We build six-axis robots and run several hundred of them under contracts in which we pay for the repairs. We need a gearbox unit for the last wrist joint, for new arms and as an exchange part. A fitter must be able to swap it on site without setting anything, and our workshop must be able to overhaul it.

The wrist is an oil room behind the gearbox. No oil may reach the tool or the motor. The air outside carries dust and coolant mist.

The wrist centres the unit on 115 mm bores before and behind its flange, whose rear face lies 47.5 mm behind the output face. Twenty M5 screws hold it on a 125 mm circle. The pocket is 136 mm round, with flats 122 mm apart. The turning disc centres on 99 mm and takes nine M8 screws on a 71 mm circle, three on 42.5 mm and two 6 mm dowels on 55 mm. The motor's keyed shaft, 14 x 30 mm with an M5 centre thread, ends 78.5 mm behind the output face. The motor's flange holds a 24 x 35 x 7 mm oil seal.

The maker is a gear and precision machining shop. It has no profile grinder, and its smallest hob is 18 mm across.

| Need | Target or limit |
|---|---|
| Yearly volume | 2,500 |
| Reduction | 121:1 |
| Output torque | 245 N m rated, 612 accelerating, 1,225 in a shock |
| Output speed | 15 rpm rated, 50 at most |
| Tilt and thrust at the output | 780 N m (a force 200 mm out), 2.6 kN |
| Motor torque expected | 4 N m continuous |
| Lost motion at the output | 1.5 arcmin at most |
| Length, without pieces on the motor's shaft | 75 mm at most |
| Mass | 5.5 kg at most |
| Factory cost | 600 dollars |

## Design

**What the wrist asks of 100 mm**

The 115 mm bore leaves about 100 mm for the last reduction stage. Two demands meet there. A shock brings 1,225 N m, and 1.5 arcmin at a radius of 50 mm is only 0.022 mm of play. At 50 rpm the motor turns at 121 x 50 = 6,050 rpm.

**Choosing the reduction**

| Layout | At the brief's limits | Verdict |
|---|---|---|
| Two planetary stages | The last mesh alone may have 0.022 mm of play. We can't profile-grind its teeth, and nothing in them adjusts | Out |
| One cycloid stage | About 121 pins on 100 mm stand 2.6 mm apart, so they must be very thin. The eccentric runs at 6,050 rpm | Out |
| Spur stage, then cycloid stage | 40 pins stand 7.9 mm apart. Cranks turn at 40 x 50 = 2,000 rpm against the carrier | Chosen |

With the housing fixed, 18 and 54 spur teeth and 40 pins give 1 + 40 x 54 / 18 = 121. Pins of 4 mm are sold in grades 0.002 mm apart, so each unit gets the grade that leaves 0.004 mm of radial room at the lobes.

**Two discs, three cranks**

Each disc has 39 lobes and an eccentricity of 0.9 mm, and carries 612 N m in a shock. With the cranks 28.8 mm out, each roller set takes 612 / (3 x 0.0288) = 7.1 kN from the torque. The pins' push adds 612 / 0.0351 / 3 = 5.8 kN, since it acts 39 x 0.9 = 35.1 mm out. The sum is 12.9 kN against a static rating of 19.5 kN. Two cranks would bring it to 19.3 kN, with no margin. One disc on three cranks would bring 25.8 kN.

The tapered crank bearings see an estimated 9.2 kN against 14.7 kN.

**Holding the tool's tilt**

One crossed-roller bearing in front would save a bearing, but the rear half of the carrier would overhang with half the crank load. I put a thin angular contact bearing on each side of the discs, back to back. Their middles are 30 mm apart. The 40° contact lines widen the support to 30 + 98 x tan 40° = 112 mm. The tilting force is 780 / 0.2 = 3.9 kN, so the front bearing carries about 780 / 0.112 + 3,900 / 2 = 8.9 kN. Its 48 balls of 5 mm give a static rating of about 15.5 x 48 x 5² x cos 40° = 14.2 kN.

**A carrier that comes apart**

The discs have to go in between the carrier's halves. Three posts grow from the front half and pass through windows in the discs, with a gap of 1.3 mm for an orbit of 0.9 mm. The posts fix the halves 19 mm apart. Two discs of 9.4 mm therefore keep 0.2 mm of end play at any bearing width within tolerance.

Six M6 screws clamp the rear plate. Three 8 mm dowels take its half of the torque: 612 / (0.024 + 0.023 + 0.023) = 8.7 kN each, or 174 MPa of shear. One stands 1 mm out of step, so the plate goes on one way only.

The crank bores need 0.01 mm of position, and our boring holds 0.015 mm. The halves are reamed and pinned together, then ground as a numbered pair.

The front crank cups sit in blind seats, and the M8 holes end only 2 mm short of them. A recess under the whole cup would break into those holes. Each seat's floor has two slots instead, 4 mm wide and 2 mm deep, which pass the M8 holes 2.1 mm to the side. They reach 13.3 mm out and the cup's back opens at 11.1 mm, so a puller's jaws get 13.3 - 11.1 = 2.2 mm of hold. The workshop needs a puller with jaws narrower than the slots.

**The pinion rides on the motor**

A bearing for the pinion, some 10 mm wide behind the gears, would use up the 75 mm. Instead the pinion sits on the motor's shaft, with a key and an M5 draw bolt, and leaves with the motor. Backlash of 0.05 mm on each wheel and the splines' play let that shaft stand 0.07 mm off the axis. Whether wrist and motor hold that must be asked of the buyer. At an assumed efficiency of 80 %, the motor gives 245 / 121 / 0.8 = 2.5 N m at the rated load and 6.3 N m when accelerating.

All three gears must mesh at once. Each crank has a 27-tooth spline, one tooth to every two gear teeth, so a gear is in time whichever way it slides on.

**Pieces and how 2,500 a year makes them**

| Piece | Material | Process, and what it asks of the shape |
|---|---|---|
| Housing | Ductile iron | Sand cast, machined, painted. Pin grooves run through, for one broach stroke |
| Output carrier, rear plate | 42CrMo4 | Drop forged, machined, ground as a pair. The output face and boss are nickel-plated last |
| Cycloid disc | 16MnCr5 | Laser blank, milled, carburised, ground, lobes lapped. One shape serves twice |
| Crankshaft | 16MnCr5 | Turned, hobbed, carburised, ground. The 18 mm hob needs 3.9 mm before the spline, and the seat ends 4 mm from it |
| Spur gear | 16MnCr5 | Turned, broached, hobbed, carburised, spline honed |
| Input pinion | 16MnCr5 | Turned, broached, hobbed, carburised, ground in the bore and on the seal track. A neck lets the hob out |
| Thrust washer, crank shim | Spring steel | Stamped. Shims are ground to the measured stack |
| Main spacer | Spring steel | Laser cut, ground. No die for one ring a unit |

An aluminium housing would save less than 1 kg. The mass limit doesn't ask for it, and iron suits the pin grooves better. The cost aim rules out a profile grinder for one lobe shape, so the lobes are lapped in a ring of cast-iron pins.

Bought parts are the pins, bearings, roller sets, screws, dowels, clips and seals. The main, tapered and roller bearings and the lip seal are made to order.

**Keeping the oil in**

A lip seal runs on the 99 mm boss, an O-ring closes the rear 115 mm bore, and a cap closes the carrier's centre. A copper ring under the draw bolt's head keeps oil from the motor's shaft. The unit has no cables or hoses.

Bare steel would rust in coolant mist, and a rusty boss would wear the seal's lip. Output face and boss therefore get 0.02 mm of electroless nickel, at least 600 HV hard, which stays as smooth as the ground steel under it. The boss is ground to 99 - 2 x 0.02 = 98.96 mm first, so the 99 mm fit holds. Plugs keep the nickel out of the M8 and 6 mm dowel holes, and masks keep it off everything behind the boss.

**Building and exchanging it**

1. Measure the stacks, and grind spacer and shims.
2. Fit cap, front crank cups and front main bearing to the carrier. Lower the warmed housing over them.
3. Build cranks, rollers, discs, washers, cones and E-clips as one set, and lower it in. Slide in the pins.
4. Fit circlips, shims, cups, spacer and main bearing to the rear plate. Lower it, drive the dowels and tighten the screws, which preloads the main and tapered bearings.
5. Add spur gears, shaft circlips, lip seal and O-ring.

On site, the motor comes off with its pinion. Two M8 screws in the flange then push the unit out. In the workshop, the gears come off first, because they partly cover the carrier's screws. The dowels have threads for pulling, and the front crank cups come out by the slots behind them.

**Check against the brief**

| Target | Verdict |
|---|---|
| 121:1 | Met |
| Torque | To be tested. Crank bearings and roller sets stay below their static ratings. Their fatigue life is still to be calculated. Lobe pressure is an estimated 1,250 MPa rated and 2,570 in a shock |
| Speed | To be tested, for heat |
| Tilt, thrust | To be tested. 8.9 kN of tilt load against 14.2 kN. Thrust, preload and the discs' opposed pushes must be added to that sum |
| Motor, 4 N m | Met on paper: 2.5 N m rated. The 6.3 N m peak must be checked against the motor chosen |
| Lost motion | To be tested. Estimated at 1.3 arcmin |
| 75 mm | Met, 65 mm. The pinion on the motor's shaft reaches 94 mm |
| Pocket | Met, 135 mm round and 121 mm across |
| Fits and holes | Met as drawn: 115 mm pilots, flange face at 47.5 mm, 99 mm boss, all screw and dowel circles, motor bore and seal track. The screws' grip in a shock depends on their class and isn't shown yet |
| 5.5 kg | Met. The pieces add up to about 4.55 kg, so the 4.3 kg specified must be corrected |
| Oil-tightness, dust and coolant mist | To be tested. The housing is painted, and the output face and boss are nickel-plated, which adds cost. The seal's outer edge clears the boss by 0.15 mm, so it needs a touching dust lip |
| Overhaul | To be tested. The front crank cups sit in blind seats, where slots give a puller's jaws 2.2 mm of hold |
| Exchange without setting | To be tested. Preload is set at the factory, but the motor's pinion has to enter all three gears at once. The swap also loses the joint's zero, and the buyer has to say how the robot finds it again |
| 2,500 a year | Not shown. Forging dies, stamping dies and the broach are chosen for it, but the time to lap 5,000 discs must be worked out |
| 600 dollars | Not costed, so prices are needed before release. Lapped lobes, a cast housing, and one disc, crank and gear shape each serve it |

These weak spots stay open, and I need the buyer's answer on the paired halves and the spares:

- Lapped lobes, honed gear splines and the cams' phase to the spline must be proved on first pieces.
- Neither carrier half can be replaced alone.
- The made-to-order bearings tie spares to their supplier.
- An E-clip must come off before a rear cone is pulled.
- Lead-ins on pinion and gears are only 0.5 and 0.3 mm, so the motor has to be offered up without force and turned slightly until the teeth enter.

design.py (build123d, millimetres) builds the pieces and their assembly, and ends with product, the parts list, where each made piece names the folder of its shop programs. Its other words: bodies: what moves as one, the first standing still; joins: how the copies of a body hold; joints: a tree, each at 0 in the pose drawn; flexible: thin and springy; loops: pins that close a linkage; couples: gears, screws, belts and cables; order: each copy with the way it comes from, and how far; show: about six seconds of the product at work; stands: false if it is held, hung or bolted down; mounted: what a wall, door or bench holds; hosted: borne by the machine named in part_of; planet: wheels on a carrier; part_of: the larger machine; carries: the load of its use; yearly: how many are made in a year; spec: the ratings, loads, sizes and flows of such a product; tolerances: datums, sizes and fits that matter, by piece.

FILE: design.py
"""Two-stage cycloidal reducer for the wrist of an industrial robot, ratio 121.

Each piece is built about its own Z axis. In the reducer, z runs from the output face to the rear,
and angles count from the top toward the near flat.
"""
from math import acos, cos, degrees, hypot, pi, radians, sin, tan

from build123d import *


LENGTH = 65  # of the reducer; the input pinion belongs on the motor's shaft, and its shank stands out behind
EDGE, HOLE_EDGE = 0.5, 0.3  # chamfers on edges and lead-ins, and at the mouths of small holes
DRILL_POINT = 118

# Housing
FLANGE_D, ACROSS_FLATS = 135, 121
FLANGE_Z0, FLANGE_Z1 = 25, 47.5
PILOT_D, HOUSING_Z0, HOUSING_Z1 = 115, 5.5, 56.5  # h7 pilots on both sides of the flange
BARREL_BLEND = 0.4
BOLT_CIRCLE, BOLT_HOLE_D, BOLT_STEP = 125, 5.5, 9  # ISO 273 clearance holes for M5
BOLT_ANGLES = [45 + 90 * group + BOLT_STEP * k for group in range(4) for k in range(-2, 3)]
JACK_CIRCLE, JACK_ANGLES = 124, (0, 180)  # screws in these holes push the unit out of the wrist
JACK_THREAD, JACK_PITCH, JACK_CORE_D = 8, 1.25, 6.8  # M8, tapped through
LOCATING_HOLE_D = 5  # H7, for ISO 8734 dowels
LOCATING_ANGLES = [a - BOLT_STEP for a in JACK_ANGLES]
ORING_BORE, ORING_CORD, ORING_Z = 112, 1.5, 53
ORING_GROOVE_D, ORING_GROOVE_W = 112.6, 2  # ISO 3601-2 piston groove, 20 % squeeze in a 115 bore
SEAL_D, SEAL_W = 107, 7

# Output face
BOSS_D, BOSS_EDGE = 99, 0.8  # over 0.02 of nickel; ground to 98.96 before plating
CENTRE_BORE_D, CENTRE_CHAMFER = 17, 1
STEP_D, STEP_DEPTH = 29, 0.5
RECESS_CIRCLE, RECESS_D, RECESS_DEPTH, RECESS_FILLET = 55, 27, 3.2, 1
RECESS_ANGLES = (60, 180, 300)
OUTER_TAP_CIRCLE, OUTER_TAP_STEP = 71, 22.5
OUTER_TAP_ANGLES = [120 * cluster + OUTER_TAP_STEP * k for cluster in range(3) for k in (-1, 0, 1)]
INNER_TAP_CIRCLE, INNER_TAP_SHIFT = 42.5, 10.5
INNER_TAP_ANGLES = [-INNER_TAP_SHIFT, 120 - INNER_TAP_SHIFT, 240 + INNER_TAP_SHIFT]
OUTPUT_THREAD, OUTPUT_PITCH, OUTPUT_CORE_D = 8, 1.25, 6.8  # M8, for the robot's turning disc
OUTPUT_THREAD_DEPTH, OUTPUT_CORE_DEPTH = 11.5, 13.5  # flat-bottomed, 2 short of the crank bearings' seats
OUTPUT_DOWEL_CIRCLE, OUTPUT_DOWEL_ANGLE = 55, OUTER_TAP_STEP / 2
OUTPUT_DOWEL_ANGLES = [OUTPUT_DOWEL_ANGLE, OUTPUT_DOWEL_ANGLE + 120]
OUTPUT_DOWEL_D = 6  # H7 holes for ISO 8734 dowels, plugged during plating
OUTPUT_DOWEL_HOLE = (OUTPUT_DOWEL_D, 10, 5.8, 11)  # size and depth as reamed, and as drilled

# Spur stage
MODULE, PINION_TEETH, GEAR_TEETH, PRESSURE_ANGLE = 0.8, 18, 54, 20
BACKLASH = 0.05  # off each wheel; with the splines' play, the motor's shaft may stand 0.07 off the axis
PINION_D, GEAR_D = MODULE * (PINION_TEETH + 2), MODULE * (GEAR_TEETH + 2)
CRANK_RADIUS = MODULE * (PINION_TEETH + GEAR_TEETH) / 2
CRANKS, CRANK_ANGLE = 3, OUTPUT_DOWEL_ANGLE
CRANK_ANGLES = [CRANK_ANGLE + 360 / CRANKS * k for k in range(CRANKS)]

# Cycloid stage
PINS, PIN_CIRCLE, PIN_D, PIN_L, PIN_EDGE = 40, 100, 4, 19.8, 0.5  # DIN 5402 G2 needle rollers, sorted in steps of 0.002
LOBES, ECCENTRICITY = PINS - 1, 0.9
# Radial room at the lobes, which are lapped after hardening; each unit gets the grade of pins that gives it.
# Lost motion at the output is 1.3 arcminutes: 0.5 at the lobes, 0.2 in the roller sets, 0.2 in the splines and 0.4 at the spur gears.
# Twelve pins bear on a disc at the rated torque, with 1,250 MPa at most
LOBE_RELIEF = 0.004
LOBE_PHASE = 360 / LOBES / 4  # a quarter pitch off the bores: turned over, the disc is its own partner
MARK_RADIUS, MARK_D = 43.5, 2.5  # a dimple in one face of the disc; the two dimples stand in line and face outward
CAM_D, CAM_W, CAM_EDGE = 22, 9.5, 0.3
DISC_W, DISC_BORE_D, DISC_CENTRE_D, DISC_EDGE = CAM_W - 0.1, 28, 17, 0.3
RATIO = 1 + PINS * GEAR_TEETH / PINION_TEETH

# Bought bearings as bore, outside and width. Main, tapered and roller bearings are the kind that bearing makers supply
# to order for such reducers
MAIN_BORE, MAIN_D, MAIN_W = 90, 106, 10
MAIN_BALLS, MAIN_BALL_D = 48, 5
JOURNAL_D, TAPER_D, TAPER_W = 12, 28, 10  # ISO 76 static rating 14.7 kN, against 9.2 at the shock torque
TAPER_ROLLERS, CONE_SETBACK = 15, 0.5  # the cone ends this far inside the cup's back
NEEDLES, NEEDLE_L = 21, 8  # ISO 76 static rating 19.5 kN, against 12.9 at the shock torque
NEEDLE_PLAY = 0.001  # picked by gauge to suit cam and bore
CAGE_W = CAM_W - 0.4  # stays free when a tapered bearing is 0.2 over its width

# Their seats
MAIN_SEAT_D, MAIN_HOUSING_D = MAIN_BORE + 0.02, MAIN_D - 0.02  # m5 and N6
JOURNAL_SEAT_D, CUP_SEAT_D = JOURNAL_D + 0.012, TAPER_D - 0.015  # m5 and N6
MAIN_HOUSING_BAND, CUP_SEAT_BAND = [-0.018, 0.004], [-0.009, 0.004]  # the limits of N6, from these sizes
MAIN_HOUSING_ZONE, CUP_SEAT_ZONE = 0.008, 0.01  # their position: to each other, and to the pin grooves or the carrier's main seats
RELIEF_W, RELIEF_DEPTH = 0.9, 0.2  # for the grinding wheel at a shoulder

# Axial stack
DISC_Z0 = 26
DISC_Z1 = DISC_Z0 + 2 * CAM_W  # the discs run between the carrier's halves, so the posts alone set their end play
MAIN_SETBACK = 0.5  # the main bearings stand clear of the discs at any width within their tolerance
LAND_Z0, LAND_Z1 = DISC_Z0 - MAIN_SETBACK, DISC_Z1 + MAIN_SETBACK
BOSS_Z1 = LAND_Z0 - MAIN_W
WASHER_D, WASHER_BORE, WASHER_T = 25.5, 12.2, 0.5
SPACER_D, SPACER_BORE, SPACER_T = 96, 90.3, 0.9
SHIM_D, SHIM_BORE, SHIM_T = 27.7, 23, 0.6
FRONT_CUP_Z, REAR_CUP_Z = DISC_Z0 - WASHER_T - TAPER_W, DISC_Z1 + WASHER_T + TAPER_W  # the cups' backs
SPACER_Z = LAND_Z1 + MAIN_W
PLATE_RIM_Z, PLATE_Z1, PLATE_RIM_D = SPACER_Z + SPACER_T, 59.5, 97

# Inside of the carrier. Its halves are screwed together, reamed and pinned, and then bored and ground as a pair
CAP_D, CAP_W, CAP_Z = 19, 6, 19
PULLER_SLOT_L, PULLER_SLOT_W, PULLER_SLOT_DEPTH = 7.8, 4, 2  # two behind each front cup, for a puller's jaws
PULLER_SLOT_SHIFT, PULLER_SLOT_SPREAD = 1.5, 9.4  # from the seat's middle, inward and to each side: 2.1 clear of the M8 holes
POST_R0, POST_R1, POST_CLEAR_R, POST_FILLET = 16, 39, 19.5, 5
POST_ANGLES = [a + 180 / CRANKS for a in CRANK_ANGLES]
WINDOW_GAP = ECCENTRICITY + 0.4
SCREW_D, SCREW_PITCH, SCREW_L = 6, 1, 16  # ISO 4762 M6, class 12.9, with thread locker, 15 N m
SCREW_RADIUS, SCREW_SPREAD = 33, 13
SCREW_ANGLES = [a + side * SCREW_SPREAD for a in POST_ANGLES for side in (-1, 1)]
SCREW_CORE_D, SCREW_THREAD_DEPTH, SCREW_CORE_DEPTH = 5, 11, 14
SCREW_HOLE_D, COUNTERBORE_D, COUNTERBORE_DEPTH = 6.6, 11, 7.5
POST_DOWEL_D, POST_DOWEL_L = 8, 24  # ISO 8735, drawn out by their thread to part the halves; they take the plate's half of the torque
POST_DOWEL_RADII = (24, 23, 23)  # one stands out of step, so that the plate goes back on only as it was bored
POST_DOWEL_OVER = 0.01  # m6
POST_DOWEL_HOLE = (POST_DOWEL_D - 0.01, 10, 7.8, 10.5)  # N7; size and depth in the post as reamed, and as drilled
PLATE_CENTRE_D = 20
BORE_CLIP_GROOVE_D, BORE_CLIP_GROOVE_W, BORE_CLIP_T = 29.4, 1.3, 1.2  # DIN 472, 28
BORE_CLIP_Z = REAR_CUP_Z + SHIM_T

# Crank spline and spur gear
SPLINE_TEETH = GEAR_TEETH // 2  # two gear teeth to each spline tooth: a gear is in time whichever way it slides on
SPLINE_MODULE, SPLINE_SHIFT, SPLINE_PLAY = 0.4, 0.5, 0.01
SPLINE_ANGLE = 25
SPLINE_D = JOURNAL_D - 0.1  # the bearing cone passes over it
CRANK_Z0, JOURNAL_Z1 = FRONT_CUP_Z + CONE_SETBACK, REAR_CUP_Z - CONE_SETBACK  # the rear seat keeps its full size to the cone's end
JOURNAL_LEAD_IN = 2  # a taper behind the seat, down to the neck
NECK_Z = JOURNAL_Z1 + JOURNAL_LEAD_IN
CRANK_NECK_D, NECK_FILLET = 10, 0.5  # the hob runs out over neck and lead-in
GEAR_BORE_D, GEAR_SPLINE_D, GEAR_LEAD_IN = 10.5, 12.1, 0.5
SHAFT_CLIP_GROOVE_D, SHAFT_CLIP_GROOVE_W, SHAFT_CLIP_T = 11.5, 1.1, 1  # DIN 471, 12
E_CLIP_GROOVE_D, E_CLIP_GROOVE_W, E_CLIP_D, E_CLIP_T, E_CLIP_MOUTH = 9, 1.15, 18.5, 1.1, 7.6  # DIN 6799, 9; in the neck
GEAR_W, GEAR_EDGE, GEAR_RECESS_D, GEAR_FILLET = 5, 0.3, 21, 0.8
GEAR_Z0 = LENGTH - GEAR_W
HUB_D, HUB_Z0, HUB_Z1 = 23, 59, 63
SPLINE_Z = HUB_Z0
CLIP_GROOVES = [(E_CLIP_GROOVE_D, HUB_Z0 - E_CLIP_GROOVE_W, E_CLIP_GROOVE_W),  # on each side of the gear, as diameter, z and width
                (SHAFT_CLIP_GROOVE_D, HUB_Z1, SHAFT_CLIP_GROOVE_W)]
CENTRE_HOLE_D = 3  # 60 deg, for grinding between centres
CENTRE_HOLE_DEPTH = CENTRE_HOLE_D / 2 / tan(radians(30))

# Input pinion. It has no bearing in the reducer: a key and a draw bolt hold it on the motor's shaft, and it comes out with
# the motor
PINION_W = GEAR_W + 1
PINION_Z0 = LENGTH - PINION_W
PINION_NECK_D, PINION_NECK_Z1, PINION_FILLET = 11.3, 74, 1  # the hob runs out in the neck
SHANK_D, SHANK_Z0, SHANK_Z1, SHANK_EDGE = 24, 79, 94, 1  # h8, the hardened track of the DIN 3760 24 x 35 x 7 seal in the motor's flange
MOTOR_SHAFT_D, MOTOR_SHAFT_Z = 14, 78.5  # H7, for an IEC 60072 shaft end 14 x 30, which bears on the bore's floor
KEYWAY_W, KEYWAY_R = 5, 9.3  # DIN 6885, 5 x 5
UNDERCUT_D, UNDERCUT_W = 19, 1.5  # for the keyway's broach
DRAW_BOLT_D, DRAW_BOLT_L, DRAW_BOLT_HOLE_D = 5, 30, 5.5  # ISO 4762 M5, into the shaft's DIN 332 centre thread
BOLT_SEAL = (9, 5.2, 1)  # DIN 7603 A copper ring, as outside, bore and thickness


def polar(radius, angle):
    return radius * cos(radians(angle)), radius * sin(radians(angle))


def on_circle(diameter, angles):
    return [polar(diameter / 2, a) for a in angles]


CRANK_SPOTS, SCREW_SPOTS = on_circle(2 * CRANK_RADIUS, CRANK_ANGLES), on_circle(2 * SCREW_RADIUS, SCREW_ANGLES)
DOWEL_SPOTS = [polar(radius, a) for radius, a in zip(POST_DOWEL_RADII, POST_ANGLES)]


def point_length(diameter):
    return diameter / 2 / tan(radians(DRILL_POINT / 2))


def turned(points):
    """The half section of a round piece, from its corners: (radius, z), or (radius, z, fillet)."""
    with BuildSketch(Plane.XZ) as section:
        with BuildLine():
            Polyline(*[p[:2] for p in points], close=True)
        make_face()
        for r, z, radius in (p for p in points if len(p) == 3):
            fillet(section.vertices().sort_by_distance((r, z, 0))[0], radius)
    return section.sketch


def blind_hole(d, depth, drill_d, drill_depth, lead_in, flat=False):
    """A tapped or reamed hole over its drilled one, going down from z = 0."""
    with BuildPart() as hole:
        mouth = [(d / 2 + lead_in, 0), (d / 2, -lead_in)] if lead_in else [(d / 2, 0)]
        step = [(d / 2, -depth), (drill_d / 2, -depth)] if drill_d < d else []
        tip = drill_depth if flat else drill_depth + point_length(drill_d)
        revolve(turned([(0, 0), *mouth, *step, (drill_d / 2, -drill_depth), (0, -tip)]), Axis.Z)
    return hole.part


def flank(module, teeth, pressure_angle, thinning, shift, root_d, tip_d, count=5):
    """An involute flank from root to tip, as radii and angles from the middle of its tooth."""
    pitch_r, alpha = module * teeth / 2, radians(pressure_angle)
    base_r = pitch_r * cos(alpha)
    start = max(base_r, root_d / 2)
    radii = [start + (tip_d / 2 - start) * k / (count - 1) for k in range(count)]
    half = (module * (pi / 2 + 2 * shift * tan(alpha)) - thinning) / 2 / pitch_r + tan(alpha) - alpha
    return [(r, degrees(half - tan(acos(base_r / r)) + acos(base_r / r))) for r in radii]


def tooth_gap(module, teeth, pressure_angle, thinning, shift=0.0):
    """What the hob takes out of a blank beside the tooth on +X."""
    root_d, outer_d, step = module * (teeth + 2 * shift - 2.5), module * (teeth + 2 * shift + 2.2), 360 / teeth
    side = flank(module, teeth, pressure_angle, thinning, shift, root_d, outer_d)
    (first_r, first_a), (last_r, last_a) = side[0], side[-1]
    with BuildSketch() as gap:
        with BuildLine():
            for angle in (lambda a: a, lambda a: step - a):
                Spline(*[polar(r, angle(a)) for r, a in side])
                if first_r > root_d / 2:
                    Line(polar(root_d / 2, angle(first_a)), polar(first_r, angle(first_a)))
            ThreePointArc(*on_circle(root_d, (first_a, step / 2, step - first_a)))
            ThreePointArc(*on_circle(outer_d, (last_a, step / 2, step - last_a)))
        make_face()
    return gap.sketch


def broach_outline(module, teeth, pressure_angle, shift, bore_d, outer_d):
    """The corners of an internal spline; one space lies on +X."""
    side = flank(module, teeth, pressure_angle, 0, shift, bore_d, outer_d, count=5)
    space = [(r, -a) for r, a in side] + side[::-1]
    return [polar(r, a + 360 / teeth * k) for k in range(teeth) for r, a in space]


GEAR_SPLINE = broach_outline(SPLINE_MODULE, SPLINE_TEETH, SPLINE_ANGLE, SPLINE_SHIFT, GEAR_BORE_D, GEAR_SPLINE_D)


def lobe_point(angle):
    """The disc's outline: the path of a pin's centre, a shortened epicycloid, less the pin's radius. A root lies at angle 0."""
    t, r = radians(angle), PIN_CIRCLE / 2 - LOBE_RELIEF
    normal = (r * cos(t) - ECCENTRICITY * PINS * cos(PINS * t), r * sin(t) - ECCENTRICITY * PINS * sin(PINS * t))
    inward = PIN_D / 2 / hypot(*normal)
    return Vector(r * cos(t) - ECCENTRICITY * cos(PINS * t) - inward * normal[0],
                  r * sin(t) - ECCENTRICITY * sin(PINS * t) - inward * normal[1])


def disc_outline():
    step = 360 / LOBES
    shares = [0.012, 0.027, 0.048, 0.075, 0.11, 0.16, 0.22, 0.29, 0.36, 0.43, 0.5]  # closer where the curve turns fast
    tip_to_tip = [lobe_point(step * s) for s in (*(-s for s in shares[::-1]), 0, *shares)]
    with BuildSketch() as outline:
        with BuildLine():
            for k in range(LOBES):
                Spline(*[p.rotate(Axis.Z, LOBE_PHASE + step * k) for p in tip_to_tip])
        make_face()
    return outline.sketch


def posts(grow=0.0):
    """The three posts between the cranks, with a crank on +X; grown, they are the discs' windows."""
    with BuildSketch() as section:
        Circle(POST_R1 + grow)
        Circle(POST_R0 - grow, mode=Mode.SUBTRACT)
        with PolarLocations(CRANK_RADIUS, CRANKS):
            Circle(POST_CLEAR_R - grow, mode=Mode.SUBTRACT)
        fillet(section.vertices(), POST_FILLET + grow)
    return section.sketch


def circles(builder, diameter):
    return builder.edges().filter_by(GeomType.CIRCLE).filter_by(lambda edge: abs(2 * edge.radius - diameter) < 0.01)


def relief(seat_d, z, way):
    """The corners of a wheel relief, from the shoulder at z along its seat."""
    floor = seat_d / 2 - RELIEF_DEPTH
    return [(floor, z), (floor, z + way * RELIEF_W), (seat_d / 2, z + way * RELIEF_W)]


def make_housing():
    with BuildPart() as housing:
        with BuildSketch(Plane.XY.offset(FLANGE_Z0)):
            Circle(FLANGE_D / 2)
            Rectangle(2 * FLANGE_D, ACROSS_FLATS, mode=Mode.INTERSECT)
        extrude(amount=FLANGE_Z1 - FLANGE_Z0)
        chamfer(housing.edges().filter_by(Plane.XY), EDGE)
        with BuildSketch(Plane.XY.offset(HOUSING_Z0)):
            Circle(PILOT_D / 2)
        extrude(amount=HOUSING_Z1 - HOUSING_Z0)
        levels = housing.edges().group_by(Axis.Z)
        chamfer(levels[0] + levels[-1], EDGE)
        barrel_foot = housing.edges().filter_by(GeomType.CIRCLE).filter_by_position(Axis.Z, FLANGE_Z0, FLANGE_Z0).sort_by(SortBy.RADIUS)[0]
        fillet(barrel_foot, BARREL_BLEND)
        seat, land, seal_z = MAIN_HOUSING_D / 2, PIN_CIRCLE / 2, HOUSING_Z0 + SEAL_W
        revolve(turned([(0, HOUSING_Z0), (SEAL_D / 2 + EDGE, HOUSING_Z0), (SEAL_D / 2, HOUSING_Z0 + EDGE), (SEAL_D / 2, seal_z),
                        (seat, seal_z + EDGE), (seat, LAND_Z0), (land, LAND_Z0), (land, LAND_Z1 - HOLE_EDGE), (land + HOLE_EDGE, LAND_Z1),
                        (seat, LAND_Z1), (seat, HOUSING_Z1 - EDGE), (seat + EDGE, HOUSING_Z1), (0, HOUSING_Z1)]), Axis.Z, mode=Mode.SUBTRACT)
        with BuildSketch(Plane.XY.offset(ORING_Z)):
            Circle(FLANGE_D / 2)
            Circle(ORING_GROOVE_D / 2, mode=Mode.SUBTRACT)
        extrude(amount=ORING_GROOVE_W / 2, both=True, mode=Mode.SUBTRACT)
        with BuildSketch(Plane.XY.offset(LAND_Z0)):  # half-round pin grooves
            with PolarLocations(PIN_CIRCLE / 2, PINS):
                Circle(PIN_D / 2)
        extrude(amount=LAND_Z1 - LAND_Z0, mode=Mode.SUBTRACT)
        with Locations(*on_circle(BOLT_CIRCLE, BOLT_ANGLES)):
            Hole(BOLT_HOLE_D / 2)
        with Locations(*on_circle(JACK_CIRCLE, JACK_ANGLES)):
            Hole(JACK_THREAD / 2)
        with Locations(*on_circle(BOLT_CIRCLE, LOCATING_ANGLES)):
            Hole(LOCATING_HOLE_D / 2)
    return housing.part


def make_output_carrier():
    post_ends = Plane.XY.offset(DISC_Z1)
    boss, seat, bore = BOSS_D / 2, MAIN_SEAT_D / 2, CENTRE_BORE_D / 2
    with BuildPart() as carrier:
        revolve(turned([(0, 0), (boss - BOSS_EDGE, 0), (boss, BOSS_EDGE), (boss, BOSS_Z1 - EDGE), (boss - EDGE, BOSS_Z1),
                        *relief(MAIN_SEAT_D, BOSS_Z1, 1), (seat, DISC_Z0 - EDGE), (seat - EDGE, DISC_Z0), (0, DISC_Z0)]), Axis.Z)
        revolve(turned([(0, 0), (STEP_D / 2, 0), (STEP_D / 2, STEP_DEPTH), (bore + CENTRE_CHAMFER, STEP_DEPTH),
                        (bore, STEP_DEPTH + CENTRE_CHAMFER), (bore, CAP_Z), (CAP_D / 2, CAP_Z), (CAP_D / 2, DISC_Z0 - EDGE),
                        (CAP_D / 2 + EDGE, DISC_Z0), (0, DISC_Z0)]), Axis.Z, mode=Mode.SUBTRACT)
        with BuildSketch(post_ends.rotated((0, 0, CRANK_ANGLE))):
            add(posts())
        extrude(amount=DISC_Z0 - DISC_Z1)
        with Locations(Plane.XY.offset(DISC_Z0)):
            with Locations(*CRANK_SPOTS):  # blind seats for the crank bearings
                add(blind_hole(CUP_SEAT_D, DISC_Z0 - FRONT_CUP_Z, CUP_SEAT_D, DISC_Z0 - FRONT_CUP_Z, EDGE, flat=True), mode=Mode.SUBTRACT)
        with BuildSketch(Plane.XY.offset(FRONT_CUP_Z)):
            with PolarLocations(CRANK_RADIUS - PULLER_SLOT_SHIFT, CRANKS, start_angle=CRANK_ANGLE):
                with Locations((0, -PULLER_SLOT_SPREAD), (0, PULLER_SLOT_SPREAD)):
                    SlotOverall(PULLER_SLOT_L, PULLER_SLOT_W, rotation=90)
        extrude(amount=-PULLER_SLOT_DEPTH, mode=Mode.SUBTRACT)
        with Locations(post_ends):
            with Locations(*SCREW_SPOTS):
                add(blind_hole(SCREW_D, SCREW_THREAD_DEPTH, SCREW_CORE_D, SCREW_CORE_DEPTH, HOLE_EDGE), mode=Mode.SUBTRACT)
            with Locations(*DOWEL_SPOTS):
                add(blind_hole(*POST_DOWEL_HOLE, HOLE_EDGE), mode=Mode.SUBTRACT)
        with Locations(*on_circle(RECESS_CIRCLE, RECESS_ANGLES)):
            add(recess(), mode=Mode.SUBTRACT)
        with Locations(*on_circle(OUTER_TAP_CIRCLE, OUTER_TAP_ANGLES), *on_circle(INNER_TAP_CIRCLE, INNER_TAP_ANGLES)):
            add(blind_hole(OUTPUT_THREAD, OUTPUT_THREAD_DEPTH, OUTPUT_CORE_D, OUTPUT_CORE_DEPTH, HOLE_EDGE, flat=True),
                rotation=(180, 0, 0), mode=Mode.SUBTRACT)
        with Locations(*on_circle(OUTPUT_DOWEL_CIRCLE, OUTPUT_DOWEL_ANGLES)):
            add(blind_hole(*OUTPUT_DOWEL_HOLE, 0), rotation=(180, 0, 0), mode=Mode.SUBTRACT)
    return carrier.part


def recess():
    with BuildPart() as pocket:
        with BuildSketch():
            Circle(RECESS_D / 2)
        extrude(amount=RECESS_DEPTH)
        fillet(pocket.edges().sort_by(Axis.Z)[-1], RECESS_FILLET)
    return pocket.part


def make_rear_plate():
    seat, rim, bore = MAIN_SEAT_D / 2, PLATE_RIM_D / 2, PLATE_CENTRE_D / 2
    with BuildPart() as plate:
        revolve(turned([(bore + EDGE, DISC_Z1), (seat - EDGE, DISC_Z1), (seat, DISC_Z1 + EDGE), *relief(MAIN_SEAT_D, PLATE_RIM_Z, -1)[::-1],
                        (rim, PLATE_RIM_Z), (rim, PLATE_Z1 - EDGE), (rim - EDGE, PLATE_Z1), (bore, PLATE_Z1), (bore, DISC_Z1 + EDGE)]), Axis.Z)
        with Locations(*CRANK_SPOTS):
            Hole(CUP_SEAT_D / 2)
        chamfer(circles(plate, CUP_SEAT_D), EDGE)
        with Locations(Plane.XY.offset(PLATE_Z1)):
            with Locations(*SCREW_SPOTS):
                CounterBoreHole(SCREW_HOLE_D / 2, COUNTERBORE_D / 2, COUNTERBORE_DEPTH)
            with Locations(*DOWEL_SPOTS):
                CounterSinkHole(POST_DOWEL_HOLE[0] / 2, POST_DOWEL_D / 2 + HOLE_EDGE, counter_sink_angle=90)
        with BuildSketch(Plane.XY.offset(BORE_CLIP_Z + BORE_CLIP_T)):
            with Locations(*CRANK_SPOTS):
                Circle(BORE_CLIP_GROOVE_D / 2)
        extrude(amount=-BORE_CLIP_GROOVE_W, mode=Mode.SUBTRACT)
    return plate.part


def make_cycloid_disc():
    with BuildPart() as disc:
        with BuildSketch():
            add(disc_outline())
            Circle(DISC_CENTRE_D / 2, mode=Mode.SUBTRACT)
            with PolarLocations(CRANK_RADIUS, CRANKS):
                Circle(DISC_BORE_D / 2, mode=Mode.SUBTRACT)
            add(posts(WINDOW_GAP), mode=Mode.SUBTRACT)
        extrude(amount=DISC_W / 2, both=True)
        lobe_edges = [edge for face in disc.faces().filter_by(Plane.XY) for edge in face.outer_wire().edges()]
        chamfer([*lobe_edges, *circles(disc, DISC_BORE_D)], DISC_EDGE)  # lead-ins for pins and rollers
        with Locations((-MARK_RADIUS, 0, -DISC_W / 2)):
            Cone(MARK_D / 2, 0, MARK_D / 2, align=(Align.CENTER, Align.CENTER, Align.MIN), mode=Mode.SUBTRACT)
    return disc.part


def make_crankshaft():
    journal, spline = JOURNAL_SEAT_D / 2, SPLINE_D / 2
    with BuildPart() as crank:
        revolve(turned([(0, CRANK_Z0 + CENTRE_HOLE_DEPTH), (CENTRE_HOLE_D / 2, CRANK_Z0), (journal - EDGE, CRANK_Z0), (journal, CRANK_Z0 + EDGE),
                        *relief(JOURNAL_SEAT_D, DISC_Z0, -1)[::-1], *relief(JOURNAL_SEAT_D, DISC_Z1, 1),
                        (journal, JOURNAL_Z1), (CRANK_NECK_D / 2, NECK_Z, NECK_FILLET),
                        (CRANK_NECK_D / 2, SPLINE_Z), (spline, SPLINE_Z), (spline, LENGTH - GEAR_EDGE),
                        (spline - GEAR_EDGE, LENGTH), (CENTRE_HOLE_D / 2, LENGTH), (0, LENGTH - CENTRE_HOLE_DEPTH)]), Axis.Z)
        for z, throw in ((DISC_Z0, ECCENTRICITY), (DISC_Z0 + CAM_W, -ECCENTRICITY)):
            with BuildSketch(Plane.XY.offset(z)):
                with Locations((throw, 0)):
                    Circle(CAM_D / 2)
            extrude(amount=CAM_W)
        cam_edges = circles(crank, CAM_D).group_by(Axis.Z)
        chamfer(cam_edges[0] + cam_edges[-1], CAM_EDGE)
        for groove_d, z, width in CLIP_GROOVES:
            with BuildSketch(Plane.XY.offset(z)):
                Circle(JOURNAL_D / 2)
                Circle(groove_d / 2, mode=Mode.SUBTRACT)
            extrude(amount=width, mode=Mode.SUBTRACT)
        with BuildSketch(Plane.XY.offset(SPLINE_Z)):  # one tooth points along the front cam's throw
            with PolarLocations(0, SPLINE_TEETH):
                add(tooth_gap(SPLINE_MODULE, SPLINE_TEETH, SPLINE_ANGLE, SPLINE_PLAY, SPLINE_SHIFT))
        extrude(amount=LENGTH - SPLINE_Z, mode=Mode.SUBTRACT)
    return crank.part


def make_spur_gear():
    tip = GEAR_D / 2
    with BuildPart() as gear:
        revolve(turned([(GEAR_BORE_D / 2, HUB_Z0 + GEAR_LEAD_IN), (GEAR_BORE_D / 2 + GEAR_LEAD_IN, HUB_Z0), (HUB_D / 2, HUB_Z0),
                        (HUB_D / 2 + GEAR_Z0 - HUB_Z0, GEAR_Z0), (tip - GEAR_EDGE, GEAR_Z0), (tip, GEAR_Z0 + GEAR_EDGE),
                        (tip, LENGTH - GEAR_EDGE), (tip - GEAR_EDGE, LENGTH),
                        (GEAR_RECESS_D / 2, LENGTH), (GEAR_RECESS_D / 2, HUB_Z1, GEAR_FILLET), (GEAR_BORE_D / 2, HUB_Z1)]), Axis.Z)
        with BuildSketch(Plane.XY.offset(HUB_Z0)):  # every spline space lies under a tooth
            Polygon(*GEAR_SPLINE, align=None)
            with PolarLocations(0, GEAR_TEETH):
                add(tooth_gap(MODULE, GEAR_TEETH, PRESSURE_ANGLE, BACKLASH))
        extrude(amount=LENGTH - HUB_Z0, mode=Mode.SUBTRACT)
    return gear.part


def make_input_pinion():
    tip, neck, shank, bore, hole = PINION_D / 2, PINION_NECK_D / 2, SHANK_D / 2, MOTOR_SHAFT_D / 2, DRAW_BOLT_HOLE_D / 2
    undercut_z1 = MOTOR_SHAFT_Z + UNDERCUT_W
    with BuildPart() as pinion:
        revolve(turned([(hole, PINION_Z0), (tip - EDGE, PINION_Z0), (tip, PINION_Z0 + EDGE), (tip, LENGTH), (neck, LENGTH, PINION_FILLET),
                        (neck, PINION_NECK_Z1, PINION_FILLET), (tip, PINION_NECK_Z1), (shank, SHANK_Z0), (shank, SHANK_Z1 - SHANK_EDGE),
                        (shank - SHANK_EDGE, SHANK_Z1), (bore + EDGE, SHANK_Z1), (bore, SHANK_Z1 - EDGE), (bore, undercut_z1),
                        (UNDERCUT_D / 2, undercut_z1), (UNDERCUT_D / 2, MOTOR_SHAFT_Z), (hole, MOTOR_SHAFT_Z)]), Axis.Z)
        with BuildSketch(Plane.XY.offset(PINION_Z0)):
            with PolarLocations(0, PINION_TEETH):
                add(tooth_gap(MODULE, PINION_TEETH, PRESSURE_ANGLE, BACKLASH))
        extrude(amount=PINION_W, mode=Mode.SUBTRACT)
        with BuildSketch(Plane.XY.offset(undercut_z1)):
            Rectangle(KEYWAY_R, KEYWAY_W, align=(Align.MIN, Align.CENTER))
        extrude(amount=SHANK_Z1 - undercut_z1, mode=Mode.SUBTRACT)
    return pinion.part


def flat_ring(outside, bore, thickness):
    with BuildPart() as ring:
        with BuildSketch():
            Circle(outside / 2)
            Circle(bore / 2, mode=Mode.SUBTRACT)
        extrude(amount=thickness)
    return ring.part


def make_thrust_washer():  # guides a roller set and carries the crank's preload
    return flat_ring(WASHER_D, WASHER_BORE, WASHER_T)


def make_crank_shim():  # ground to set the preload of a crank's bearings
    return flat_ring(SHIM_D, SHIM_BORE, SHIM_T)


def make_main_spacer():  # ground to set the preload of the main bearings
    return flat_ring(SPACER_D, SPACER_BORE, SPACER_T)


# Bought pieces

MAIN_PITCH_R = (MAIN_BORE + MAIN_D) / 4


def make_main_outer_ring():  # its high shoulder, at z = 0, faces the pins
    with BuildPart() as ring:
        high, low = MAIN_PITCH_R + 0.9, MAIN_PITCH_R + 2.3
        revolve(turned([(high, 0), (MAIN_D / 2 - EDGE, 0), (MAIN_D / 2, EDGE), (MAIN_D / 2, MAIN_W - 0.3), (MAIN_D / 2 - 0.3, MAIN_W),
                        (low, MAIN_W), (low, MAIN_W / 2), (high, MAIN_W / 2)]), Axis.Z)
        with Locations((0, 0, MAIN_W / 2)):
            Torus(MAIN_PITCH_R, MAIN_BALL_D / 2 + 0.04, mode=Mode.SUBTRACT)
    return ring.part


def make_main_inner_ring():  # with its balls and cage
    with BuildPart() as ring:
        high, low = MAIN_PITCH_R - 0.9, MAIN_PITCH_R - 2.3
        revolve(turned([(MAIN_BORE / 2 + 0.3, 0), (low, 0), (low, MAIN_W / 2), (high, MAIN_W / 2 + 2.2), (high, MAIN_W),
                        (MAIN_BORE / 2 + EDGE, MAIN_W), (MAIN_BORE / 2, MAIN_W - EDGE), (MAIN_BORE / 2, 0.3)]), Axis.Z)
        with BuildSketch(Plane.XY.offset(MAIN_W / 2)):
            Circle(MAIN_PITCH_R + 0.5)
            Circle(MAIN_PITCH_R - 0.5, mode=Mode.SUBTRACT)
        extrude(amount=1.5, both=True)
        with Locations((0, 0, MAIN_W / 2)):
            with PolarLocations(MAIN_PITCH_R, MAIN_BALLS):
                Sphere(MAIN_BALL_D / 2, rotation=(0, 0, 90))
    return ring.part


CUP_MOUTH_R, CUP_ANGLE, CUP_W = 13.2, 14, 8.5


def make_taper_cup():  # its back face is at z = 0
    with BuildPart() as cup:
        revolve(turned([(CUP_MOUTH_R - CUP_W * tan(radians(CUP_ANGLE)), 0), (TAPER_D / 2 - 0.3, 0), (TAPER_D / 2, 0.3),
                        (TAPER_D / 2, CUP_W), (CUP_MOUTH_R, CUP_W)]), Axis.Z)
    return cup.part


def make_taper_cone():  # with its rollers
    length, small_d, large_d, lean, middle = 7.5, 3.42, 3.98, 11.9, (10.37, 0, 4.85)
    with BuildPart() as cone:
        revolve(turned([(JOURNAL_D / 2, CONE_SETBACK), (8.3, CONE_SETBACK), (8.3, 1.3), (8, 1.4), (9.3, 8.95), (10.4, 8.75), (10.4, TAPER_W),
                        (JOURNAL_D / 2 + 0.3, TAPER_W), (JOURNAL_D / 2, TAPER_W - 0.3)]), Axis.Z)
        with PolarLocations(0, TAPER_ROLLERS):
            with Locations(Location(middle, (0, lean, 0))):
                Cone(small_d / 2, large_d / 2, length)
    return cone.part


def make_roller_set():  # rollers in their cage
    pitch_r, roller_d = (CAM_D + DISC_BORE_D) / 4, (DISC_BORE_D - CAM_D) / 2 - NEEDLE_PLAY
    with BuildPart() as rollers:
        with BuildSketch():
            Circle(pitch_r + 1)
            Circle(pitch_r - 1, mode=Mode.SUBTRACT)
        extrude(amount=CAGE_W / 2, both=True)
        with PolarLocations(pitch_r, NEEDLES):
            Cylinder(roller_d / 2, NEEDLE_L)
    return rollers.part


def make_ring_pin():
    with BuildPart() as pin:
        Cylinder(PIN_D / 2, PIN_L)
        chamfer(pin.edges().filter_by(GeomType.CIRCLE), PIN_EDGE)
    return pin.part


def cap_screw(d, length, head_d, key):
    with BuildPart() as screw:
        revolve(turned([(0, -length), (d / 2 - 0.6, -length), (d / 2, 0.6 - length), (d / 2, 0), (head_d / 2, 0),
                        (head_d / 2, d - EDGE), (head_d / 2 - EDGE, d), (0, d)]), Axis.Z)
        with BuildSketch(Plane.XY.offset(d)):
            RegularPolygon(key / 2, 6, major_radius=False)
        extrude(amount=-0.55 * d, mode=Mode.SUBTRACT)
    return screw.part


def make_screw():
    return cap_screw(SCREW_D, SCREW_L, 10, 5)


def make_draw_bolt():
    return cap_screw(DRAW_BOLT_D, DRAW_BOLT_L, 8.5, 4)


def make_bolt_seal():  # keeps the oil from the motor's shaft
    return flat_ring(*BOLT_SEAL)


def make_dowel():  # its tip is at z = 0, and its M5 thread at the other end
    radius, lead = (POST_DOWEL_D + POST_DOWEL_OVER) / 2, 1.6
    with BuildPart() as dowel:
        revolve(turned([(0, 0), (radius - lead * tan(radians(15)), 0), (radius, lead), (radius, POST_DOWEL_L - EDGE),
                        (radius - EDGE, POST_DOWEL_L), (0, POST_DOWEL_L)]), Axis.Z)
        with Locations((0, 0, POST_DOWEL_L)):
            add(blind_hole(5, 8, 4.2, 12, 0), mode=Mode.SUBTRACT)
    return dowel.part


def circlip(groove_d, thickness, width, lug_d, eye_d, outward):
    """A retaining ring as it sits in its groove; outward is 1 on a shaft and -1 in a bore."""
    lug_r = groove_d / 2 + outward * (lug_d / 2 + 0.1)
    spread = degrees((lug_d / 2 + 0.6) / lug_r)
    lugs = on_circle(2 * lug_r, (-spread, spread))
    radii = sorted([(groove_d / 2, 0), (groove_d / 2 + outward * 0.8 * width, -outward * 0.2 * width)])
    with BuildPart() as clip:
        with BuildSketch():
            for (radius, shift), mode in zip(radii[::-1], (Mode.ADD, Mode.SUBTRACT)):
                with Locations((shift, 0)):
                    Circle(radius, mode=mode)
            Polygon((0, 0), *on_circle(2 * groove_d, (-0.7 * spread, 0.7 * spread)), align=None, mode=Mode.SUBTRACT)
            with Locations(*lugs):
                Circle(lug_d / 2)
                Circle(eye_d / 2, mode=Mode.SUBTRACT)
        extrude(amount=thickness)
    return clip.part


def make_bore_circlip():
    return circlip(BORE_CLIP_GROOVE_D, BORE_CLIP_T, 2.9, 4, 2, -1)


def make_shaft_circlip():
    return circlip(SHAFT_CLIP_GROOVE_D, SHAFT_CLIP_T, 1.8, 3.3, 1.5, 1)


def make_e_clip():  # the spur gear's inner stop; it grips its groove at three lugs, and its mouth faces -X
    groove, rim = E_CLIP_GROOVE_D / 2, E_CLIP_D / 2
    with BuildSketch() as bays:
        Circle((groove + rim) / 2)
        Polygon((0, 0), *on_circle(2 * E_CLIP_D, (20, 105)), align=None, mode=Mode.INTERSECT)
        mirror(about=Plane.XZ)
    with BuildPart() as clip:
        with BuildSketch():
            Circle(rim)
            Circle(groove, mode=Mode.SUBTRACT)
            Rectangle(rim, E_CLIP_MOUTH, align=(Align.MAX, Align.CENTER), mode=Mode.SUBTRACT)
            add(bays.sketch, mode=Mode.SUBTRACT)
        extrude(amount=E_CLIP_T)
    return clip.part


def make_lip_seal():  # made to order, drawn as fitted
    shaft, case = BOSS_D / 2, SEAL_D / 2
    with BuildPart() as seal:
        revolve(turned([(shaft + 0.15, 0), (case - 0.3, 0), (case, 0.3), (case, SEAL_W), (case - 0.8, SEAL_W), (case - 0.8, 1.2),
                        (shaft + 1.4, 1.2), (shaft + 1.4, 3.5), (shaft + 2.1, 4.2), (shaft + 2.1, 6), (shaft + 0.9, 6),
                        (shaft, 5.2), (shaft, 4.8), (shaft + 0.6, 3), (shaft + 0.6, 1.2), (shaft + 0.15, 0.6)]), Axis.Z)
    return seal.part


def make_o_ring():  # as stretched into its groove
    with BuildPart() as ring:
        Torus((ORING_GROOVE_D + ORING_CORD) / 2, ORING_CORD / 2)
    return ring.part


def make_centre_cap():  # drawn as pressed in; the oil pushes it onto its shoulder
    with BuildPart() as cap:
        revolve(turned([(0, 0), (CAP_D / 2 - EDGE, 0), (CAP_D / 2, EDGE), (CAP_D / 2, CAP_W), (CAP_D / 2 - 1.5, CAP_W),
                        (CAP_D / 2 - 1.5, 1.5), (0, 1.5)]), Axis.Z)
    return cap.part


AXIS = Location(Plane((0, 0, FLANGE_D / 2), x_dir=(0, 0, 1), z_dir=(1, 0, 0)))
THROW_ANGLE = -LOBES * (CRANK_ANGLE + LOBE_PHASE) % 360  # where the front cams point when the lobes mesh
PINION_ANGLE = CRANK_ANGLE + 180 / PINION_TEETH - (THROW_ANGLE - CRANK_ANGLE - 180) * GEAR_TEETH / PINION_TEETH
CENTRE = (0, 0)
FRONT_THROW, REAR_THROW = polar(ECCENTRICITY, THROW_ANGLE), polar(-ECCENTRICITY, THROW_ANGLE)
FRONT_CAMS, REAR_CAMS = ([(x + dx, y + dy) for x, y in CRANK_SPOTS] for dx, dy in (FRONT_THROW, REAR_THROW))
FRONT_DISC_Z, REAR_DISC_Z = DISC_Z0 + CAM_W / 2, DISC_Z1 - CAM_W / 2


def at(z, spot=CENTRE, angle=0, over=False):
    """A place in the reducer; over turns the piece to face the other way."""
    return AXIS * Pos(*spot, z) * Rot(0, 0, angle) * Rot(180 * over, 0, 0)


def point(z, spot=CENTRE):
    return list(at(z, spot).position)

if __name__ == "__main__":
    disc, crankshaft, spur_gear = make_cycloid_disc(), make_crankshaft(), make_spur_gear()
    outer_ring, inner_ring, cup, cone = make_main_outer_ring(), make_main_inner_ring(), make_taper_cup(), make_taper_cone()
    pin, roller_set, washer, shim = make_ring_pin(), make_roller_set(), make_thrust_washer(), make_crank_shim()
    screw, dowel, bore_circlip, shaft_circlip, e_clip = make_screw(), make_dowel(), make_bore_circlip(), make_shaft_circlip(), make_e_clip()
    assembly = Compound(children=[
        at(0) * make_housing(),  # Housing-1
        at(0) * make_output_carrier(),  # Output carrier-1
        at(0) * make_rear_plate(),  # Rear plate-1
        at(FRONT_DISC_Z, FRONT_THROW, CRANK_ANGLE) * disc,  # Cycloid disc-1
        at(REAR_DISC_Z, REAR_THROW, CRANK_ANGLE, over=True) * disc,  # Cycloid disc-2
        *[at(0, spot, THROW_ANGLE) * crankshaft for spot in CRANK_SPOTS],  # Crankshaft
        *[at(0, spot, THROW_ANGLE) * spur_gear for spot in CRANK_SPOTS],  # Spur gear
        at(0, angle=PINION_ANGLE) * make_input_pinion(),  # Input pinion-1
        *[at(z, spot) * washer for z in (DISC_Z0 - WASHER_T, DISC_Z1) for spot in CRANK_SPOTS],  # Thrust washer
        *[at(REAR_CUP_Z, spot) * shim for spot in CRANK_SPOTS],  # Crank shim
        at(SPACER_Z) * make_main_spacer(),  # Main spacer-1
        *[at(DISC_Z0 + CAM_W, polar(PIN_CIRCLE / 2, 360 / PINS * k)) * pin for k in range(PINS)],  # Ring pin
        at(LAND_Z0, over=True) * outer_ring,  # Main bearing outer ring-1
        at(LAND_Z1) * outer_ring,  # Main bearing outer ring-2
        at(LAND_Z0, over=True) * inner_ring,  # Main bearing inner ring-1
        at(LAND_Z1) * inner_ring,  # Main bearing inner ring-2
        *[at(z, spot, over=over) * cup for z, over in ((FRONT_CUP_Z, False), (REAR_CUP_Z, True)) for spot in CRANK_SPOTS],  # Crank bearing cup
        *[at(z, spot, over=over) * cone for z, over in ((FRONT_CUP_Z, False), (REAR_CUP_Z, True)) for spot in CRANK_SPOTS],  # Crank bearing cone
        *[at(z, spot) * roller_set for z, cams in ((FRONT_DISC_Z, FRONT_CAMS), (REAR_DISC_Z, REAR_CAMS)) for spot in cams],  # Roller set
        at(PINION_Z0, over=True) * make_bolt_seal(),  # Bolt seal-1
        at(PINION_Z0 - BOLT_SEAL[2], over=True) * make_draw_bolt(),  # Draw bolt-1
        *[at(PLATE_Z1 - COUNTERBORE_DEPTH, spot) * screw for spot in SCREW_SPOTS],  # Carrier screw
        *[at(DISC_Z1 - POST_DOWEL_HOLE[1], spot) * dowel for spot in DOWEL_SPOTS],  # Dowel
        *[at(BORE_CLIP_Z, spot, a) * bore_circlip for spot, a in zip(CRANK_SPOTS, CRANK_ANGLES)],  # Bore circlip
        *[at(HUB_Z0 - E_CLIP_T, spot, a) * e_clip for spot, a in zip(CRANK_SPOTS, CRANK_ANGLES)],  # E-clip
        *[at(HUB_Z1, spot) * shaft_circlip for spot in CRANK_SPOTS],  # Shaft circlip
        at(HOUSING_Z0) * make_lip_seal(),  # Lip seal-1
        at(ORING_Z) * make_o_ring(),  # O-ring-1
        at(CAP_Z) * make_centre_cap(),  # Centre cap-1
    ])


def copies(name, numbers):
    return [f"{name}-{n}" for n in numbers]


def put(*names, way=1, travel=70):
    return {"put": list(names), "from": [way, 0, 0], "travel": travel}


FRONT, REAR = range(1, CRANKS + 1), range(CRANKS + 1, 2 * CRANKS + 1)
BOTH = [*FRONT, *REAR]
ALONG = [1, 0, 0]
SEAT_LEVELS = (LAND_Z0 - MAIN_W / 2, LAND_Z1 + MAIN_W / 2)  # the middles of the front and the rear bearings
RATED_TORQUE, SHOCK_TORQUE, TILT, THRUST = 245, 1225, 780, 2600
TOOL_REACH = 200  # from the middle of the main bearings to the load that tilts them
MOTOR_TORQUE = 4
LOADED_PIN = 1 + int((THROW_ANGLE - degrees(acos(2 * ECCENTRICITY * PINS / PIN_CIRCLE))) * PINS / 360)
MAIN_BEARING = f"angular contact ball bearing {MAIN_BORE}x{MAIN_D}x{MAIN_W}, 40 deg"
CRANK_BEARING = f"tapered roller bearing {JOURNAL_D}x{TAPER_D}x{TAPER_W}"
GEAR_STEEL, CARRIER_STEEL = "case-hardening steel 16MnCr5", "alloy steel 42CrMo4"

product = {
    "name": "Two-stage cycloidal reducer for a robot joint",
    "yearly": 2500,
    "part_of": "six-axis industrial robot",
    "stands": False,
    "mounted": ["Housing-1"],
    "pieces": {
        "Housing": {"folder": "housing", "material": "ductile iron", "finish": "#c8501e paint", "inside": "cast iron"},
        "Output carrier": {"folder": "output_carrier", "material": CARRIER_STEEL, "finish": "nickel-plated steel", "inside": "steel"},
        "Rear plate": {"folder": "rear_plate", "material": CARRIER_STEEL, "finish": "steel"},
        "Cycloid disc": {"folder": "cycloid_disc", "material": GEAR_STEEL, "finish": "steel"},
        "Crankshaft": {"folder": "crankshaft", "material": GEAR_STEEL, "finish": "steel"},
        "Spur gear": {"folder": "spur_gear", "material": GEAR_STEEL, "finish": "steel"},
        "Input pinion": {"folder": "input_pinion", "material": GEAR_STEEL, "finish": "steel"},
        "Thrust washer": {"folder": "thrust_washer", "material": "spring steel", "finish": "steel"},
        "Crank shim": {"folder": "crank_shim", "material": "spring steel", "finish": "steel"},
        "Main spacer": {"folder": "main_spacer", "material": "spring steel", "finish": "steel"},
        "Ring pin": {"bought": f"needle roller DIN 5402 {PIN_D}x{PIN_L}", "material": "bearing steel 100Cr6", "finish": "steel"},
        "Main bearing outer ring": {"bought": MAIN_BEARING, "material": "bearing steel 100Cr6", "finish": "steel"},
        "Main bearing inner ring": {"bought": MAIN_BEARING, "material": "bearing steel 100Cr6", "finish": "steel"},
        "Crank bearing cup": {"bought": CRANK_BEARING, "material": "bearing steel 100Cr6", "finish": "steel"},
        "Crank bearing cone": {"bought": CRANK_BEARING, "material": "bearing steel 100Cr6", "finish": "steel"},
        "Roller set": {"bought": f"needle roller and cage bearing K {CAM_D}x{DISC_BORE_D}x{CAM_W}", "material": "bearing steel 100Cr6", "finish": "steel"},
        "Draw bolt": {"bought": f"ISO4762 M{DRAW_BOLT_D}x{DRAW_BOLT_L}", "finish": "blackened steel", "hosted": True},
        "Bolt seal": {"bought": "copper sealing ring DIN 7603 A 5x9x1", "material": "copper", "finish": "copper"},
        "Carrier screw": {"bought": f"ISO4762 M{SCREW_D}x{SCREW_L}", "finish": "blackened steel"},
        "Dowel": {"bought": f"hardened pull dowel pin ISO 8735 {POST_DOWEL_D}x{POST_DOWEL_L}", "material": "bearing steel 100Cr6", "finish": "steel"},
        "Bore circlip": {"bought": f"circlip DIN 472 {TAPER_D}x{BORE_CLIP_T}", "material": "spring steel", "finish": "blackened steel", "flexible": True},
        "Shaft circlip": {"bought": f"circlip DIN 471 {JOURNAL_D}x{SHAFT_CLIP_T}", "material": "spring steel", "finish": "blackened steel", "flexible": True},
        "E-clip": {"bought": f"DIN6799 {E_CLIP_GROOVE_D}", "material": "spring steel", "finish": "blackened steel", "flexible": True},
        "Lip seal": {"bought": f"steel-cased radial shaft seal {BOSS_D}x{SEAL_D}x{SEAL_W} FKM", "material": "rubber FKM", "finish": "steel", "grams": 22},
        "O-ring": {"bought": f"ORING {ORING_BORE}x{ORING_CORD}", "material": "rubber NBR"},
        "Centre cap": {"bought": f"sealing cap EC {CAP_D}x{CAP_W} NBR", "material": "rubber NBR", "finish": "black rubber", "grams": 3},
    },
    "bodies": {
        "housing": ["Housing-1"],
        "carrier": ["Output carrier-1", "Rear plate-1", "Main spacer-1", "Centre cap-1", *copies("Main bearing inner ring", (1, 2)),
                    *copies("Crank bearing cup", BOTH),
                    *copies("Carrier screw", BOTH), *copies("Dowel", FRONT), *copies("Crank shim", FRONT), *copies("Bore circlip", FRONT)],
        "pinion": ["Input pinion-1", "Draw bolt-1", "Bolt seal-1"],
        **{f"crank {n}": [f"Crankshaft-{n}", f"Spur gear-{n}", f"E-clip-{n}", f"Shaft circlip-{n}",
                          *(f"{name}-{k}" for name in ("Crank bearing cone", "Thrust washer", "Roller set") for k in (n, n + CRANKS))]
           for n in FRONT},
        "front disc": ["Cycloid disc-1"],
        "rear disc": ["Cycloid disc-2"],
    },
    "joins": [
        ["Main bearing outer ring-1", "Housing-1", "press"], ["Main bearing outer ring-2", "Housing-1", "press"],
        ["Main bearing inner ring-1", "Output carrier-1", "press"], ["Main bearing inner ring-2", "Rear plate-1", "press"],
        ["Lip seal-1", "Housing-1", "press"], ["Centre cap-1", "Output carrier-1", "press"],
        *[[f"Crank bearing cup-{n}", "Output carrier-1", "press"] for n in FRONT],
        *[[f"Crank bearing cup-{n}", "Rear plate-1", "press"] for n in REAR],
        *[[f"Crank bearing cone-{k}", f"Crankshaft-{n}", "press"] for n in FRONT for k in (n, n + CRANKS)],
        *[[f"Dowel-{n}", half, "press"] for n in FRONT for half in ("Output carrier-1", "Rear plate-1")],
    ],
    # The dowel holes are drilled and reamed through both halves at once; the halves are numbered, and are used and replaced only as a pair
    "tolerances": {"together": [["Output carrier", "Rear plate"]],
                   "Housing": {"datums": [[MAIN_HOUSING_D / 2, 0, SEAT_LEVELS[0]], [0, (PILOT_D + ACROSS_FLATS) / 4, FLANGE_Z0]],
                               "features": [{"at": [MAIN_HOUSING_D / 2, 0, z], "size": MAIN_HOUSING_BAND, "position": MAIN_HOUSING_ZONE}
                                            for z in SEAT_LEVELS]},
                   **{half: {"datums": [[*polar(SCREW_RADIUS, POST_ANGLES[0]), DISC_Z1], [0, MAIN_SEAT_D / 2, z]],
                             "features": [{"at": [*spot, z], "d": CUP_SEAT_D, "size": CUP_SEAT_BAND, "position": CUP_SEAT_ZONE}
                                          for spot in CRANK_SPOTS]}
                      for half, z in zip(("Output carrier", "Rear plate"), SEAT_LEVELS)},
                   "Crankshaft": {"features": [{"at": [E_CLIP_GROOVE_D / 2, 0, HUB_Z0 - E_CLIP_T / 2], "size": "h11"}]}},  # DIN 6799
    "joints": [  # all turn without end
        {"name": "output", "type": "hinge", "on": "housing", "moves": "carrier", "at": point(DISC_Z0 + CAM_W), "axis": ALONG},
        {"name": "input", "type": "hinge", "on": "housing", "moves": "pinion", "at": point((MOTOR_SHAFT_Z + SHANK_Z1) / 2), "axis": ALONG, "hosted": True},
        *[{"name": f"crank {n}", "type": "hinge", "on": "carrier", "moves": f"crank {n}", "at": point(DISC_Z0 + CAM_W, spot), "axis": ALONG}
          for n, spot in zip(FRONT, CRANK_SPOTS)],
        {"name": "front disc", "type": "hinge", "on": "crank 1", "moves": "front disc", "at": point(FRONT_DISC_Z, FRONT_CAMS[0]), "axis": ALONG},
        {"name": "rear disc", "type": "hinge", "on": "crank 1", "moves": "rear disc", "at": point(REAR_DISC_Z, REAR_CAMS[0]), "axis": ALONG},
    ],
    "loops": [{"between": [body, f"crank {n}"], "at": point(z, cams[n - 1]), "axis": ALONG}
              for body, z, cams in (("front disc", FRONT_DISC_Z, FRONT_CAMS), ("rear disc", REAR_DISC_Z, REAR_CAMS)) for n in FRONT[1:]],
    "couples": [
        *[{"follows": f"crank {n}", "drive": "input", "ratio": -PINS / RATIO, "between": [f"Spur gear-{n}", "Input pinion-1"], "planet": True}
          for n in FRONT],
        {"follows": "output", "drive": "crank 1", "ratio": -1 / PINS, "between": ["Cycloid disc-1", f"Ring pin-{LOADED_PIN}"]},
    ],
    "order": [  # the housing is warmed, so that the main bearings enter it with no force on their balls
        put("Output carrier-1"),
        put("Centre cap-1"),
        put(*copies("Crank bearing cup", FRONT)),
        put("Main bearing outer ring-1", "Main bearing inner ring-1"),
        put("Housing-1"),
        {"group": "crank set", "steps": [
            put(*copies("Crankshaft", FRONT)),
            *[step for numbers, disc_name, way in ((FRONT, "Cycloid disc-1", -1), (REAR, "Cycloid disc-2", 1)) for step in (
                put(*copies("Roller set", numbers), way=way),
                put(disc_name, way=way),
                put(*copies("Thrust washer", numbers), way=way),
                put(*copies("Crank bearing cone", numbers), way=way))],
            *[{"put": [f"E-clip-{n}"], "from": list(at(0, angle=a).x_axis.direction), "travel": 40}  # from the side; the rear cups pass over them
              for n, a in zip(FRONT, CRANK_ANGLES)]]},
        put("@crank set"),
        put(*copies("Ring pin", range(1, PINS + 1))),  # each slides in, oiled, between its groove and the lobes, which keep it upright
        {"group": "rear half", "steps": [
            put("Rear plate-1"),
            put(*copies("Bore circlip", FRONT)),
            put(*copies("Crank shim", FRONT), way=-1),
            put(*copies("Crank bearing cup", REAR), way=-1),  # pressed home against shim and circlip, with no cone in them
            put("Main spacer-1", way=-1),
            put("Main bearing outer ring-2", "Main bearing inner ring-2", way=-1)]},
        put("@rear half"),
        put(*copies("Dowel", FRONT)),
        put(*copies("Carrier screw", BOTH)),  # closing the halves gives all bearings the preload that spacer and shims were ground for
        put(*copies("Spur gear", FRONT)),
        put(*copies("Shaft circlip", FRONT)),
        put("Lip seal-1", way=-1),
        put("O-ring-1"),
        {"group": "input", "steps": [put("Input pinion-1"), put("Bolt seal-1", way=-1), put("Draw bolt-1", way=-1)]},  # on the motor
        put("@input"),
    ],
    "show": [
        {"move": {"input": 360 * RATIO / PINS}, "seconds": 2.5, "steady": True},
        {"move": {"input": 90 * RATIO}, "seconds": 2},
        {"move": {"input": 0}, "seconds": 2},
    ],
    "carries": [{"on": ["Output carrier-1"], "newtons": THRUST, "way": ALONG}],
    "spec": {
        "size": [SHANK_Z1, ACROSS_FLATS, FLANGE_D],  # with the input pinion in place; LENGTH without it
        "grams": 4300,
        "mates": [["Housing-1", f"PCD {BOLT_CIRCLE}"], ["Output carrier-1", f"PCD {OUTER_TAP_CIRCLE}"], ["Output carrier-1", f"M{OUTPUT_THREAD}"]],
        "loads": [{"joint": "output", "newton_metres": SHOCK_TORQUE},
                  {"on": "Output carrier-1", "newtons": 1000 * TILT / TOOL_REACH, "way": [0, 0, -1], "at": point(DISC_Z0 + CAM_W - TOOL_REACH)}],
        "work": [{"drive": "input", "by": "motor", "out": "output", "travel": 360 / RATIO, "newtons": 1000 * RATED_TORQUE, "rated": 1000 * MOTOR_TORQUE}],
    },
}
